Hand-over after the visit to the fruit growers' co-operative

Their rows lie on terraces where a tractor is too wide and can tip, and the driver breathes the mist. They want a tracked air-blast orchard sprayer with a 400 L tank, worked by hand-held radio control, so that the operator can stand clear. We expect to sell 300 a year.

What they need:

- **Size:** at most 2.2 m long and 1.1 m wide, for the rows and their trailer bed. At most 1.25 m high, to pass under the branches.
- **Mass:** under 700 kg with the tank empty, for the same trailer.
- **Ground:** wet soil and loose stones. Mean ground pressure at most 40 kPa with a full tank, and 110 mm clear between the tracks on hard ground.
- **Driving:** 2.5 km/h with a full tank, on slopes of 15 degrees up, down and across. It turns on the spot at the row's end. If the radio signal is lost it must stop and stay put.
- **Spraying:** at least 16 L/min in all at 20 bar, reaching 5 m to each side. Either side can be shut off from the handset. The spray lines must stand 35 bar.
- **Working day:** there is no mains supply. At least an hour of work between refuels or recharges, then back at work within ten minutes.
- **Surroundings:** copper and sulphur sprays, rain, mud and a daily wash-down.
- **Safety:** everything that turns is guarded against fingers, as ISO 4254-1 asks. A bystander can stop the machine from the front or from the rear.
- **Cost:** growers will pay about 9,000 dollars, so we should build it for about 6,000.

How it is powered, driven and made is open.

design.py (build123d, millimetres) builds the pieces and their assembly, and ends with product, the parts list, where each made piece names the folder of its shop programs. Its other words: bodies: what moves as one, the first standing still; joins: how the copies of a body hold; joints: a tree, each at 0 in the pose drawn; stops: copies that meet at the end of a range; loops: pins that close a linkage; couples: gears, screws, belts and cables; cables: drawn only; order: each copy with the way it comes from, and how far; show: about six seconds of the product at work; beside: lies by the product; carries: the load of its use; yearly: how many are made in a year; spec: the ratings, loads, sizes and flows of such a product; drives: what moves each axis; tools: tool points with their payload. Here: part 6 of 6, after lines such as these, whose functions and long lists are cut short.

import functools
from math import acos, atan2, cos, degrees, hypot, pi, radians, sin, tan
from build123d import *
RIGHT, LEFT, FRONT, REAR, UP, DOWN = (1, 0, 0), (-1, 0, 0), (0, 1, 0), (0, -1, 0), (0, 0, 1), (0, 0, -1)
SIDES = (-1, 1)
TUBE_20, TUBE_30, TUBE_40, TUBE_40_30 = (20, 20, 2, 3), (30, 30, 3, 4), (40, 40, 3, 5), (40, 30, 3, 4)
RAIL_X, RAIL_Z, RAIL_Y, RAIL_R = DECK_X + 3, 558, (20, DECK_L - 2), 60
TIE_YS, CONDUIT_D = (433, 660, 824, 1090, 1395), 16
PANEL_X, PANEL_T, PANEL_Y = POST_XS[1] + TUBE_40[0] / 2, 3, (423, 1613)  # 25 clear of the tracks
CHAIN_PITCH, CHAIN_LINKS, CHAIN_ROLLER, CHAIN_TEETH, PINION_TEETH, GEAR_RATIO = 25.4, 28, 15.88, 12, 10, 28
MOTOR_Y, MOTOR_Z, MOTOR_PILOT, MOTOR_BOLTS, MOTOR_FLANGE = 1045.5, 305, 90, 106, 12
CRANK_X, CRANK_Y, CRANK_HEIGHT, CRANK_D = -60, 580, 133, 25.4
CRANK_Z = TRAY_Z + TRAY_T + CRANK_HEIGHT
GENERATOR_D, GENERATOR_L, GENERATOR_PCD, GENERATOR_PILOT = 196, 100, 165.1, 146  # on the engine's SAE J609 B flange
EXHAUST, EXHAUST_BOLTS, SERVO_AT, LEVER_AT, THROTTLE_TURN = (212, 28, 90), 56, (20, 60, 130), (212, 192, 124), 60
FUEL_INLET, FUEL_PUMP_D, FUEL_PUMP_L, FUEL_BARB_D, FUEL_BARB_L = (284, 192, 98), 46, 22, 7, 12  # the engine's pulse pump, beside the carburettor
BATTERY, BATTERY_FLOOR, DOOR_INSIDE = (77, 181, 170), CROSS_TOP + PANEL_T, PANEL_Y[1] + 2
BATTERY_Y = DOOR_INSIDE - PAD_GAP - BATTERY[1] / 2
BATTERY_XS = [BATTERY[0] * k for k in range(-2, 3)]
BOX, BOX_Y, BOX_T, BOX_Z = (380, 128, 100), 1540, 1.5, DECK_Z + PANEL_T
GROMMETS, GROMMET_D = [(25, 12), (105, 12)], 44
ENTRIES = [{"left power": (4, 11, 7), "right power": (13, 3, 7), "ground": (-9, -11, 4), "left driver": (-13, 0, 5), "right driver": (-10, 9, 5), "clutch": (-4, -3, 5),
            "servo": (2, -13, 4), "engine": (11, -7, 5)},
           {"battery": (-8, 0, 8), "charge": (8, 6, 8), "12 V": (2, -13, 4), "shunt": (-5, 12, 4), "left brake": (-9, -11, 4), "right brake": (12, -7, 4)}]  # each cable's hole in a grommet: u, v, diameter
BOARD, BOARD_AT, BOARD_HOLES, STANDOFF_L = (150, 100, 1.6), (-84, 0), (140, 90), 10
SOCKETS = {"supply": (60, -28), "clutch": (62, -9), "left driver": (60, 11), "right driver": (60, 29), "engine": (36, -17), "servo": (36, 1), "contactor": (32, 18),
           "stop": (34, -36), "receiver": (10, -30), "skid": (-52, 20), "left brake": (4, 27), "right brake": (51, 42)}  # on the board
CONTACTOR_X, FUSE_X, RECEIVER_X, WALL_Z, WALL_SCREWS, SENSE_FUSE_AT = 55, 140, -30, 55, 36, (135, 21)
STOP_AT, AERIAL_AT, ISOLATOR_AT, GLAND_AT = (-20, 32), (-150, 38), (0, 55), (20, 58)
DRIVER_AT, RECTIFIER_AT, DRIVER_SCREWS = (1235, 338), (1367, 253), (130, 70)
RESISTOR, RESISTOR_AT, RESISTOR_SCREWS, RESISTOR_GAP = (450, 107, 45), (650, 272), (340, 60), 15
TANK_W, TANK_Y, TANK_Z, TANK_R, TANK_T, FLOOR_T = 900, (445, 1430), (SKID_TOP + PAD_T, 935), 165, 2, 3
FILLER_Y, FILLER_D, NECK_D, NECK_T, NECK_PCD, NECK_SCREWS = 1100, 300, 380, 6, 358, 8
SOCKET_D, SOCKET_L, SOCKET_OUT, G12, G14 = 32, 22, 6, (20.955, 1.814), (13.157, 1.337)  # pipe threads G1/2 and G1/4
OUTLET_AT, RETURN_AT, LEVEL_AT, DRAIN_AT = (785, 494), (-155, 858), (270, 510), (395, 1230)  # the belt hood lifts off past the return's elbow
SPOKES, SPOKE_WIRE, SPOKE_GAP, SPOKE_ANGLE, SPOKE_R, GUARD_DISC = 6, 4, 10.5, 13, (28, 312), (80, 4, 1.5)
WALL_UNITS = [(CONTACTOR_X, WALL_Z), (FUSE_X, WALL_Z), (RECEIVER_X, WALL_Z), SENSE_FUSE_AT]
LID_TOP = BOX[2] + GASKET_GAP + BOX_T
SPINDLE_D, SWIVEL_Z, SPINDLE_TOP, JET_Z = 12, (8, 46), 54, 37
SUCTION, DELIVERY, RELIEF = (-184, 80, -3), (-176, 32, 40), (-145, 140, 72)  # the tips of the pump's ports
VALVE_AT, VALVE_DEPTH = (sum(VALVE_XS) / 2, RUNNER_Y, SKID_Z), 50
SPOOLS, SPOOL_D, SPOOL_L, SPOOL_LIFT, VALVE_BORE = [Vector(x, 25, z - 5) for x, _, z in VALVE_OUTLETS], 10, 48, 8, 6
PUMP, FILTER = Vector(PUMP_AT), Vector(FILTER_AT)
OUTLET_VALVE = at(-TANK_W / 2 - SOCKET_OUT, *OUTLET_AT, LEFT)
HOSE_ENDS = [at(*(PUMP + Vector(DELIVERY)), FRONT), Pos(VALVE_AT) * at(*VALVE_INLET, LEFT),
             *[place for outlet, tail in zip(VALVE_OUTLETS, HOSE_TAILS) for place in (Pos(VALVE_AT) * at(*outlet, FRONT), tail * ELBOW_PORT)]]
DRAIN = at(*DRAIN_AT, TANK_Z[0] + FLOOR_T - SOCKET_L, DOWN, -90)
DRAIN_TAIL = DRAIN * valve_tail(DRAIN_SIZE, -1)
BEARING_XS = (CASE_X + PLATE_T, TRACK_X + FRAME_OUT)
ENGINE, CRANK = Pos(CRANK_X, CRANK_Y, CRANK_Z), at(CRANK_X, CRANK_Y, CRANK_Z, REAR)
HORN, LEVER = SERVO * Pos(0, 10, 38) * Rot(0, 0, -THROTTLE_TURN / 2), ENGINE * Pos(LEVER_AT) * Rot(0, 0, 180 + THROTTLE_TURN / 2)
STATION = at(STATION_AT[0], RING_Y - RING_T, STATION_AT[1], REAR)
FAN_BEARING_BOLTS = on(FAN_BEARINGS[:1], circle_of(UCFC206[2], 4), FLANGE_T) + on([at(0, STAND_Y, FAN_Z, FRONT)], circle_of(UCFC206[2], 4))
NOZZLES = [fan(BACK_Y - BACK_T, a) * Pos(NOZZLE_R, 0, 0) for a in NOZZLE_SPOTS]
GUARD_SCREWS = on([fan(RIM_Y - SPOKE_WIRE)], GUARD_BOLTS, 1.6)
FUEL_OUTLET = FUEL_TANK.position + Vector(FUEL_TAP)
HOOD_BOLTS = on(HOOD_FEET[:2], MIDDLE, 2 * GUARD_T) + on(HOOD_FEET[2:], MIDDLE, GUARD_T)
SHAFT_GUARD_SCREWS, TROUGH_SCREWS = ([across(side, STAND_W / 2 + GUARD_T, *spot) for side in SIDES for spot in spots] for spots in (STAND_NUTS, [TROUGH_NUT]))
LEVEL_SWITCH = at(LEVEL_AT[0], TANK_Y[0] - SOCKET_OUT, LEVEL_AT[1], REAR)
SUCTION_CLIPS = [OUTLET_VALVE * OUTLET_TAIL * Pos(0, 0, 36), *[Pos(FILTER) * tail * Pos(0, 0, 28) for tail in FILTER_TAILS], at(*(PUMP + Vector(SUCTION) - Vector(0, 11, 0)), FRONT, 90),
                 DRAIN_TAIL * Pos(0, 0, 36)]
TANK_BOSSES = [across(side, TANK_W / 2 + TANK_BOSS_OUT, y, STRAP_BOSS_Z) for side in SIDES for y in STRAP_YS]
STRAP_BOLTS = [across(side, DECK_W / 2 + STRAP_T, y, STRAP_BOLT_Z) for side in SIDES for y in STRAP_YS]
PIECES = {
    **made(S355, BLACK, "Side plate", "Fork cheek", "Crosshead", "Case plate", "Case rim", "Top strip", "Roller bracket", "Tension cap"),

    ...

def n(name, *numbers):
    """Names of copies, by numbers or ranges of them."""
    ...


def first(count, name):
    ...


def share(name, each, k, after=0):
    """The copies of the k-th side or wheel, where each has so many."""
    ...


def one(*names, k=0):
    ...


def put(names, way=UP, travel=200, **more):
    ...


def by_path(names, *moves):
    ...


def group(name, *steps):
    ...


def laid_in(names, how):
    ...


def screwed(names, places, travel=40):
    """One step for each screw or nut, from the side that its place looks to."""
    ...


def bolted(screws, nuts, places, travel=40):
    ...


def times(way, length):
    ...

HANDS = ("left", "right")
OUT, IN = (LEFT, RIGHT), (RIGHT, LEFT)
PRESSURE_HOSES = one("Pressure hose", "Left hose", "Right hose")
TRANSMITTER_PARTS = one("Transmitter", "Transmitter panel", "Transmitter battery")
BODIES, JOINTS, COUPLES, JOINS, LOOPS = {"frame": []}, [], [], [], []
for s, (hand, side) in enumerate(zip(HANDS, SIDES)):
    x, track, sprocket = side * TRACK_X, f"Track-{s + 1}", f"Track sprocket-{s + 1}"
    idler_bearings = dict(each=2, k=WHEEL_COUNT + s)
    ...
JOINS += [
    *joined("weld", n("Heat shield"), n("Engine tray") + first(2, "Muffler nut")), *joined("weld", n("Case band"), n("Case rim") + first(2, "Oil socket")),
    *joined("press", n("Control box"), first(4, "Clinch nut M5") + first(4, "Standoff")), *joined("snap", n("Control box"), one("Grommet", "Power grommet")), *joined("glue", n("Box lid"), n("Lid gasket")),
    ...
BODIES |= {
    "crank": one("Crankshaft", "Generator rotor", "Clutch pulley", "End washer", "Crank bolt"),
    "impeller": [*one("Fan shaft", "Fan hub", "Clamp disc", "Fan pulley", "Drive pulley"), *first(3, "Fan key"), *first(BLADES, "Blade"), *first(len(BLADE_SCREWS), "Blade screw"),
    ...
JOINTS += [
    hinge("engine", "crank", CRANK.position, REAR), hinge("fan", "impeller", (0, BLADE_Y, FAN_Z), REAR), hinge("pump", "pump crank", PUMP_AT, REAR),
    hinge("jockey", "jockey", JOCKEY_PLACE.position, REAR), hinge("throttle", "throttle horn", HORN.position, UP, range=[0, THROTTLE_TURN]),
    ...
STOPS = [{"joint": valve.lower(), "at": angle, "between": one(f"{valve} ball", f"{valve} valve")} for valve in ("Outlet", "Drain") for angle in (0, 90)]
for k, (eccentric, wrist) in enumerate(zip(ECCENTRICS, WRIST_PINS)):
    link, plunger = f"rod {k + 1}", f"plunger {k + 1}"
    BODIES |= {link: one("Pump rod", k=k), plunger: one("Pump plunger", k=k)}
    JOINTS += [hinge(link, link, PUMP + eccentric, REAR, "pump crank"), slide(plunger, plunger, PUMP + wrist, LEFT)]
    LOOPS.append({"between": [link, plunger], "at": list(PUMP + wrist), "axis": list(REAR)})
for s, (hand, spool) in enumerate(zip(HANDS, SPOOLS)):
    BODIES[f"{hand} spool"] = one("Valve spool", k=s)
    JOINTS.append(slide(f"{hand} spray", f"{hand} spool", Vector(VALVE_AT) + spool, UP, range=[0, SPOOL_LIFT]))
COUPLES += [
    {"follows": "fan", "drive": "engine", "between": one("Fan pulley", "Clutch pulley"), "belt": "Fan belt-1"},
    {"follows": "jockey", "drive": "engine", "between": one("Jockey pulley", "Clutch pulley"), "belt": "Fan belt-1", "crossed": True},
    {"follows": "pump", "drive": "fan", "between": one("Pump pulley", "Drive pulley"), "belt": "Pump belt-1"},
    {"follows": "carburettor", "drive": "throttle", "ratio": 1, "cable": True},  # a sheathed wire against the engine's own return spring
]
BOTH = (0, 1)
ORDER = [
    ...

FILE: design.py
    group("sprayer", put(["@skid"]), put(["@fan unit"], REAR), by_path(first(4, "Housing bolt"), times(FRONT, 70), times(UP, 700)),
          *bolted(first(4, "Fan bearing bolt"), first(4, "Fan bearing nut"), FAN_BEARING_BOLTS[4:]),
          put(["@guard"], REAR), put(first(SPOKES, "Guard washer"), REAR), *bolted(first(SPOKES, "Guard screw"), first(SPOKES, "Guard nut"), GUARD_SCREWS),
          put(n("Fan key", 3), RIGHT), put(n("Fan pulley"), FRONT), put(n("Pulley set screw"), RIGHT), put(one("Jockey pulley", "Jockey sleeve"), FRONT), put(n("Jockey bolt"), FRONT),
          *[by_path([name], times(REAR, 70), times(RIGHT, 90), times(UP, 600)) for name in one("Jockey washer", "Jockey nut")],
          by_path(["@pump"], times(LEFT, 50), times(UP, 120), times(LEFT, 700)), put(first(4, "Pump washer"), DOWN), put(first(4, "Pump bolt"), DOWN),
          laid_in(n("Pump belt"), "wound"),  # it lies between the fan's bearings, so it opens at a link
          put(["@pump guard"], LEFT, 500), put(first(2, "Pump guard bolt"), UP, 25),
          put(n("Shaft guard"), UP, 400), *screwed(n("Cover screw", 1, 2, range(7, 11)), TROUGH_SCREWS + SHAFT_GUARD_SCREWS, 20), put(n("Grease plug")),
          put(one("Stop station", "Station button"), REAR), put(first(2, "Station screw"), FRONT, 25),
          put(one("Filter head", "Filter ring", "Filter bowl", "Filter screen"), LEFT), put(first(2, "Filter screw"), RIGHT)),
    by_path(["@sprayer"], times(REAR, 40), times(UP, 700)), put(first(6, "Skid bolt"), DOWN, 70), put(first(6, "Skid washer"), UP, 35), put(first(6, "Skid nut"), UP, 35),
    laid_in(first(2, "Track"), "wound"),  # endless: levered over the wheels from the side, with the idlers forward
    laid_in(n("Fan belt"), "wound"),  # endless: slipped over the free ends of crank and fan shaft, with the idler slack
    group("belt hood", put(n("Belt hood")), put(n("Hood back"), REAR)), by_path(["@belt hood"], times(UP, 350), times(RIGHT, 500)),
    put(n("Belt shield"), LEFT), *screwed(first(4, "Hood bolt"), HOOD_BOLTS, 45),
    # Tank
    group("tank", put(n("Tank shell")), put(n("Tank baffle"), DOWN),
          group("rear wall", put(n("Tank rear")), put(n("Tank socket", 1, 2), REAR), put(n("Agitator pipe"), FRONT)), put(["@rear wall"], REAR, 1000), put(n("Tank front"), FRONT),
          put(n("Outlet socket"), LEFT), put(n("Pickup pipe"), DOWN), put(n("Tank floor"), DOWN), put(n("Sump") + n("Tank socket", 3), DOWN), put(n("Filler neck")),
          *screwed(first(4, "Tank boss"), TANK_BOSSES), put(n("Float switch"), REAR), put(one("Drain valve", "Drain ball", "Drain handle"), DOWN),
          put(n("Filler gasket")), put(n("Filler ring")), put(first(NECK_SCREWS, "Filler screw"))),
    put(["@tank"], UP, 700),
    *[put(share("Tank strap", 2, s), OUT[s]) for s in BOTH], *screwed(first(4, "Strap bolt"), STRAP_BOLTS, 50), *screwed(first(4, "Tank screw"), TANK_BOSSES),
    put(one("Outlet valve", "Outlet ball", "Outlet handle"), LEFT), put(n("Return elbow"), REAR), put(n("Strainer")),
    group("lid", put(one("Tank lid", "Lid seal")), put(n("Breather")), put(n("Breather nut"), DOWN)), put(["@lid"]),
    *[step for s in BOTH for step in (by_path(one("Motor hatch", k=s), times(OUT[s], 12), times(UP, 5), times(FRONT, 750)), put(share("Lid screw", 2, s, 4), OUT[s]))],
    *screwed(first(len(HOSE_ENDS), "Hose end"), HOSE_ENDS, 15),  # crimped to their hoses beforehand
    *[laid_in([hose_name], "threaded") for hose_name in one("Tank hose", "Suction hose", "Drain hose", "Return hose") + PRESSURE_HOSES],
    laid_in(first(len(SUCTION_CLIPS), "Suction clip") + first(2, "Return clip"), "wound"), laid_in(first(len(TIE_YS), "Cable tie"), "tied"), put(TRANSMITTER_PARTS),
]


def cable(d, colour, *corners, ends_on=("frame", "frame")):
    """A cable from corner to corner, with bends of 3.6 diameters' radius."""
    points = [Vector(corner) for corner in corners]
    ways = [(b - a).normalized() for a, b in zip(points, points[1:])]
    through = [(points[0], ways[0])]
    for p, a, b in zip(points[1:], ways, ways[1:]):
        run = 3.6 * d * tan(radians(a.get_angle(b)) / 2)
        through += [(p - a * run, a), (p + b * run, b)]
    through.append((points[-1], ways[-1]))
    bodies = [ends_on[0], *["frame"] * (len(through) - 2), ends_on[1]]
    return {"d": d, "finish": f"{colour} rubber", "through": [[body, list(p), list(way)] for body, (p, way) in zip(bodies, through)]}


def socket(name, rise):
    """From a socket of the board straight up to that height."""
    x, y = BOARD_AT[0] + SOCKETS[name][0], BOX_Y + BOARD_AT[1] + SOCKETS[name][1]
    return (x, y, BOX_Z + STANDOFF_L + BOARD[2]), (x, y, rise)


def down_through(entry, top, bottom):
    """Through its hole in a grommet in the floor of the control box."""
    x, y = next((u + holes_at[entry][0], BOX_Y + v + holes_at[entry][1]) for (u, v), holes_at in zip(GROMMETS, ENTRIES) if entry in holes_at)
    return (x, y, top), (x, y, bottom)


def post(battery, pole, d):
    """Where a lug lies on a battery's terminal."""
    return BATTERY_XS[battery] + pole * 22, BATTERY_Y + 72, BATTERY_FLOOR + BATTERY[2] + 6 + d / 2


def wall_post(unit_number, pole):
    x, z = WALL_UNITS[unit_number]
    return x + pole * 13, BOX_Y - BOX[1] / 2 + BOX_T + (48, 34, 19, 19)[unit_number], BOX_Z + z


DRIVER_X, DRIVER_FRONT, DRIVER_REAR, RECTIFIER_REAR = PANEL_X - 20, DRIVER_AT[0] + 75, DRIVER_AT[0] - 75, RECTIFIER_AT[0] - 45
TERMINAL_X, BRAKE_X, STARTER_Y, GENERATOR_Y, FIELD_Y = BEARING_XS[0] + 115, BEARING_XS[0] + 183, CRANK_Y + 186, CRANK_Y - GENERATOR_L / 2, CRANK_Y - GENERATOR_L - 18
CONDUIT_Z, GLAND_Y, GLAND_Z = RAIL_Z + (TUBE_20[1] + CONDUIT_D) / 2, BOX_Y + GLAND_AT[0], BOX_Z + GLAND_AT[1]
VALVE_BOX = Vector(VALVE_AT) + Vector(0, 68, 75)


def into_driver(side, z, y=1385):
    return (side * DRIVER_X, y, z), (side * DRIVER_X, DRIVER_FRONT, z)


def from_rectifier(z, y):
    return (-DRIVER_X, RECTIFIER_REAR, z), (-DRIVER_X, y, z)


def into_brake(side):
    return [(side * x, y, z) for x, y, z in ((130, 1330, 402), (BRAKE_X, 1100, 402), (BRAKE_X, MOTOR_Y, 402), (BRAKE_X, MOTOR_Y, MOTOR_Z + 56))]


# 48 V: the generator (3.8 kW) through the rectifier (80 A; 50 A while the clutch is on), and four 12 V 20 Ah blocks that take the peaks; 63 A running, 106 A peak; 16 mm2.
#     The generator's three phases carry 65 A at most, on 3 x 16 mm2 (90 C).
#     Battery plus -> shunt and fuse 125 A -> isolator -> contactor -> each motor driver (40 A, its peak set to 53 of 60 A; 10 mm2) -> battery minus.
#     By the shunt, whose two sense wires each have a 1 A fuse beside it, the regulator keeps the charge to 6 A.
#     Downhill its chopper sends what the motors give back, 0.87 kW at most, to the brake resistor (1.2 kW).
#     Each driver feeds its motor (3 x 6 mm2) and the Hall sensors. Its brake output (48 V 0.5 A) goes by the 6-core signal cable to the board,
#     through the NO contact of that side's stop relay, and by a lead of its own to the spring brake.
# 12 V: starter battery 18 Ah, charged by the engine's coil; starter 80 A for seconds on 10 mm2; 9 A to the control board through a 15 A fuse and the isolator's second pole.
#     The board's six MOSFETs switch the clutch (3.8 A), two section valves (1.3 A each), the contactor's coil with the two stop relays (0.7 A) and the engine's start and run relays (0.2 A each).
#     The NC contacts of the two stop buttons, in series, feed all these coils. Whatever the controller does, either button drops the stop relays, which break both brake leads
#     and ground both enable inputs; it opens the contactor, drops the clutch and the valves and stops the engine. On 15 degrees the brakes give 4690 N against 2520 N of slope.
# 5 V: the board's step-down converter, 2 A: controller, receiver with its aerial, throttle servo, float switch, and each driver's speed, direction and enable inputs.
CABLES = [
    *[cable(8, "black", post(k, 1, 8), post(k + 1, -1, 8)) for k in (1, 2, 3)],
    cable(8, "red", post(4, 1, 8), *down_through("battery", 458, 363)[::-1], wall_post(1, -1)),
    cable(8, "red", wall_post(1, 1), (158, 1521, 458)),
    cable(8, "red", (152, 1544, 470), (92, 1544, 474), wall_post(0, 1)),
    cable(7, "red", wall_post(0, -1), *down_through("left power", 466, 369), (-100, 1440, 372), (-200, 1385, 372), *into_driver(-1, 372)),
    cable(7, "red", wall_post(0, -1), *down_through("right power", 452, 372), (100, 1440, 372), (200, 1385, 372), *into_driver(1, 372)),
    cable(7, "black", post(1, -1, 7), (-104, 1560, 364), (-112, 1480, 364), (-112, 1420, 362), (-116, 1385, 340), *into_driver(-1, 340)),
    cable(7, "black", post(1, -1, 7), (-78, 1560, 364), (-20, 1480, 362), (60, 1410, 357), *into_driver(1, 355)),
    *[cable(11, "orange", *[(side * x, y, z) for x, y, z in ((DRIVER_X, 1190, 383), (DRIVER_X, 1190, 430), (TERMINAL_X, MOTOR_Y, 430), (TERMINAL_X, MOTOR_Y, 370))]) for side in SIDES],
    *[cable(6, "black", (side * DRIVER_X, DRIVER_REAR, MOTOR_Z), (side * DRIVER_X, MOTOR_Y + 56, MOTOR_Z)) for side in SIDES],
    cable(18, "orange", *from_rectifier(276, 1290), (-200, 1225, 276), (-200, 1150, 386), (-200, 872, 386), (-142, 770, 445), (-100, GENERATOR_Y, 445), (-100, GENERATOR_Y, CRANK_Z + 91)),
    cable(7, "black", *from_rectifier(260, 1270), (-214, 1135, 260), (-214, 1135, 384), (-214, 950, 384), (-224, 950, RESISTOR_AT[1]), (-224, RESISTOR_AT[0] + RESISTOR[0] / 2, RESISTOR_AT[1])),
    cable(8, "red", *from_rectifier(210, 1285), (-156, 1300, 210), (-156, 1300, 420), (125, 1370, 420), (110, 1425, 388), *down_through("charge", 446, 368)[::-1], (152, 1550, 446)),
    cable(8, "black", *from_rectifier(226, 1290), (-188, 1290, 226), (-188, 1290, 383), (-196, 1420, 383), (-120, 1562, 380), post(1, -1, 8)),
    cable(4, "black", *from_rectifier(195, 1304), (-208, 1304, 195), (-208, 1304, 383), (-208, 1470, 383), (-150, 1590, 388), (60, 1590, 384), *down_through("shunt", 424, 384)[::-1],
          (124, 1515, 424), wall_post(3, -1)),
    cable(4, "red", *[(SENSE_FUSE_AT[0], 1486, BOX_Z + z) for z in (SENSE_FUSE_AT[1] + 9, WALL_Z - 15)]),
    cable(4, "black", *from_rectifier(246, 1275), (-188, 1225, 262), (-188, 1150, 386), (-188, 885, 386), (-118, 770, 432), (-118, 500, 420), (-104, FIELD_Y, 400), (-104, FIELD_Y, CRANK_Z + 44)),
    cable(7, "red", post(0, 1, 7), (-132, 1560, 364), (-132, 1330, 362), (-120, 1150, 388), (-120, 880, 388), (-120, 835, 396), (-120, STARTER_Y, 396)),
    cable(7, "black", post(0, -1, 7), (-176, 1560, 364), (-172, 1330, 362), (-150, 1150, 384), (-150, 880, 384), (-172, 820, 384), (-172, STARTER_Y, 384)),
    cable(4, "red", post(0, 1, 4), (-90, 1606, 376), (40, 1606, 376), (70, 1525, 376), *down_through("12 V", 438, 376)[::-1], (128, 1503.5, 446)),
    cable(4, "red", (150, 1503.5, 446), (162, 1526, 446)),
    cable(4, "red", (168, 1540, 439), (168, 1540, 414), (130, 1520, 414), (20, 1512, 420), (0, 1508, 440), *socket("supply", 440)[::-1]),
    cable(4, "black", post(0, -1, 4), (-140, 1560, 395), (-30, 1545, 395), *down_through("ground", 436, 388)[::-1], *socket("supply", 436)[::-1]),
    cable(5, "black", *socket("left driver", 436), *down_through("left driver", 436, 378), (-90, 1440, 380), (-105, 1360, 378), (-116, 1350, 353), *into_driver(-1, 353, 1350)),
    cable(5, "black", *socket("right driver", 436), *down_through("right driver", 436, 364), (60, 1440, 366), (105, 1360, 366), (150, 1350, 320), *into_driver(1, 320, 1350)),
    cable(4, "black", *socket("left brake", 442), (-50, 1594, 442), (50, 1594, 442), *down_through("left brake", 442, 386), (90, 1400, 392), (-90, 1385, 402), *into_brake(-1)),
    cable(4, "black", *socket("right brake", 434), (146, 1586, 422), (149, 1545, 422), *down_through("right brake", 422, 386), (150, 1410, 392), *into_brake(1)),
    cable(5, "black", *socket("clutch", 434), *down_through("clutch", 434, 387), (-90, 1390, 388), (-90, 880, 388), (-84, 835, 404), (-84, 780, 416), (-84, FIELD_Y, 416), (-84, FIELD_Y, 326)),
    cable(4, "black", *socket("servo", 454), *down_through("servo", 454, 386), (-30, 1470, 393), (-82, 1380, 393), (-82, 880, 390), (-62, 835, 404), (-40, 740, 408), (-40, 700, 420), (-40, 660, 420)),
    cable(5, "black", *socket("engine", 444), *down_through("engine", 444, 380), (0, 1420, 392), (-40, 1398, 412), (-98, 1340, 412), (-98, 1250, 391), (-104, 880, 391), (-112, 830, 408), (-112, STARTER_Y, 408)),
    cable(4, "black", *socket("contactor", 482), (-10, 1508, 482), (27, 1500, 472)),
    cable(4, "black", *socket("stop", 491), (-70, BOX_Y + STOP_AT[1], 491), (STOP_AT[0] - 11, BOX_Y + STOP_AT[1], 491)),
    cable(4, "black", (STOP_AT[0] - 11, BOX_Y + STOP_AT[1], 478), (-110, BOX_Y + STOP_AT[1], 478), (-150, GLAND_Y - 3, GLAND_Z), (10 - BOX[0] / 2, GLAND_Y - 4, GLAND_Z)),
    cable(3, "black", *socket("receiver", 458), wall_post(2, -1)),
    cable(3, "black", (RECEIVER_X - 25, 1486, 462), (-150, 1500, 470), (AERIAL_AT[0], BOX_Y + AERIAL_AT[1], 476), (AERIAL_AT[0], BOX_Y + AERIAL_AT[1], BOX_Z + LID_TOP - 12)),
    cable(7, "black", *socket("skid", GLAND_Z), (10 - BOX[0] / 2, GLAND_Y + 4, GLAND_Z)),
    cable(CONDUIT_D, "black", (8 - BOX[0] / 2, GLAND_Y, GLAND_Z), (-420, GLAND_Y, GLAND_Z), (-RAIL_X, 1535, CONDUIT_Z), (-RAIL_X, 396, CONDUIT_Z), (-408, 364, CONDUIT_Z), (-310, 316, 474),
          (VALVE_BOX.X, 316, 474), (VALVE_BOX.X, 200, VALVE_BOX.Z), VALVE_BOX),
    cable(4, "black", VALVE_BOX + Vector(44, -14, 0), (150, 98, 520), (150, 330, 510), (LEVEL_AT[0], 390, LEVEL_AT[1]), LEVEL_SWITCH.position + Vector(0, -9, 0)),
    # The rear stop button's lead leaves the conduit at the rail, follows the pressure hose and passes under the fan housing
    cable(6, "black", (-398, 359, 564), (-352, 359, 564), (-362, 290, 492), (-284, 172, 472), (-258, 120, 464), (-240, 24, 466), (-354, 24, 505), (-354, -162, 505),
          (STATION * Pos(0, -34, 32)).position),
    # Throttle wire and fuel hose
    cable(1.5, "grey", (HORN * Pos(0, 24, 5.75)).position, (40, 690, 443), (100, 751, 425), (LEVER * Pos(0, 24, 5.75)).position, ends_on=("throttle horn", "throttle lever")),

    cable(9, "black", FUEL_OUTLET, (FUEL_OUTLET.X, 410, FUEL_OUTLET.Z), (262, 410, FUEL_OUTLET.Z), (262, 410, 385), (262, 772, 367), (ENGINE * Pos(FUEL_INLET)).position),
]
TRACK_RATIO = GEAR_RATIO * CHAIN_TEETH / PINION_TEETH

# Tracks: 1900 N each at 2.6 km/h; the full machine on 15 degrees asks 1730, 31 of the drivers' 40 A; 3000 N at the peak, of which a turn on the spot takes 1800 to 2200.
#     Lightly loaded, the motors run on to 3000 r/min, 3.9 km/h. The brakes hold the full machine on 28 degrees.
# Chains: 4440 N at the rated torque, 21 MPa in their oiled joints; 7030 N at the peak, an eighth of their breaking load.
# Engine: fan (2400 r/min) 3.6 kW, pump (1080 r/min) 1.6 kW and generator 3.1 kW are 8.3 of its 10 kW.
# Spray: sump -> outlet valve -> filter -> pump -> each side's valve -> manifold -> five nozzles, which at 2 MPa pass 19 of the pump's 37 L/min;
#     the regulator sends the other 18 back to the agitator's jets. The drain valve empties the tank, the pump draws the sump dry, and each manifold drains by its lower plug.
FLOWS = [
    {"of": "water", "bar": 0.1, "in": list((OUTLET_VALVE * Pos(0, 0, 2 - SOCKET_L)).position), "out": list(PUMP + Vector(SUCTION) - Vector(0, 10, 0)),
     "open": {"outlet": 0}, "shut": {"outlet": 90}, "bore": 10},
    {"of": "water", "bar": 0.1, "in": list((DRAIN * Pos(0, 0, 2 - SOCKET_L)).position), "out": list((DRAIN_TAIL * Pos(0, 0, 45)).position), "open": {"drain": 90}, "shut": {"drain": 0}, "bore": 10},
    *[{"of": "water", "bar": 20, "in": list(PUMP + Vector(DELIVERY) - Vector(0, 10, 0)), "out": list((NOZZLES[5 * s] * Pos(40, 0, JET_Z)).position),
       "open": {f"{hand} spray": SPOOL_LIFT}, "shut": {f"{hand} spray": 0}, "bore": 4} for s, hand in enumerate(HANDS)],
]

product = {
    "name": "Tracked radio-controlled orchard sprayer, 400 L",
    "yearly": 300,
    "pieces": PIECES,
    "bodies": BODIES,
    "joins": JOINS,
    "joints": JOINTS,
    "couples": COUPLES,
    "loops": LOOPS,
    "stops": STOPS,
    "drives": [
        # 7.2 N m at 2000 r/min (11.4 at the drivers' limit), through 33.6:1 at 90 %
        *[{"joint": f"{hand} track", "by": one("Motor stator", "Motor rotor", k=s), "rated": 218, "peak": 345, "speed": 2000 * 6 / TRACK_RATIO, "brake": True} for s, hand in enumerate(HANDS)],
        {"joint": "engine", "by": one("Engine", "Crankshaft"), "rated": 26.5, "peak": 31, "speed": 3600 * 6},
        {"joint": "throttle", "by": one("Throttle servo", "Throttle horn"), "rated": 0.5, "peak": 1, "speed": 300},
        *[{"joint": f"{hand} spray", "by": n("Section valves") + one("Valve spool", k=s), "rated": 15, "peak": 25, "speed": 200} for s, hand in enumerate(HANDS)],
    ],
    "tools": [{"on": "Tank floor-1", "at": [0, sum(TANK_Y) / 2, sum(TANK_Z) / 2], "payload_kg": 400}],
    "carries": [{"on": n("Tank floor"), "newtons": 3900}],
    "cables": CABLES,
    "order": ORDER,
    "beside": TRANSMITTER_PARTS,
    "show": [
        {"move": {"throttle": THROTTLE_TURN, "engine": 720, "left spray": SPOOL_LIFT, "right spray": SPOOL_LIFT}, "seconds": 1},
        {"move": {"engine": 3960, "left track": 360, "right track": 360}, "seconds": 3, "steady": True},
        {"move": {"engine": 6120, "left track": 180, "right track": 540}, "seconds": 2, "steady": True},
    ],
    "spec": {"grams": 560000, "size": [None, 1996, 1093], "volts": 48, "flows": FLOWS,
             "loads": [*[{"joint": f"{hand} track", "newton_metres": 345} for hand in HANDS], {"in": "Manifold-1", "bar": 35}, {"in": "Tank shell-1", "bar": 0.05}]},
}
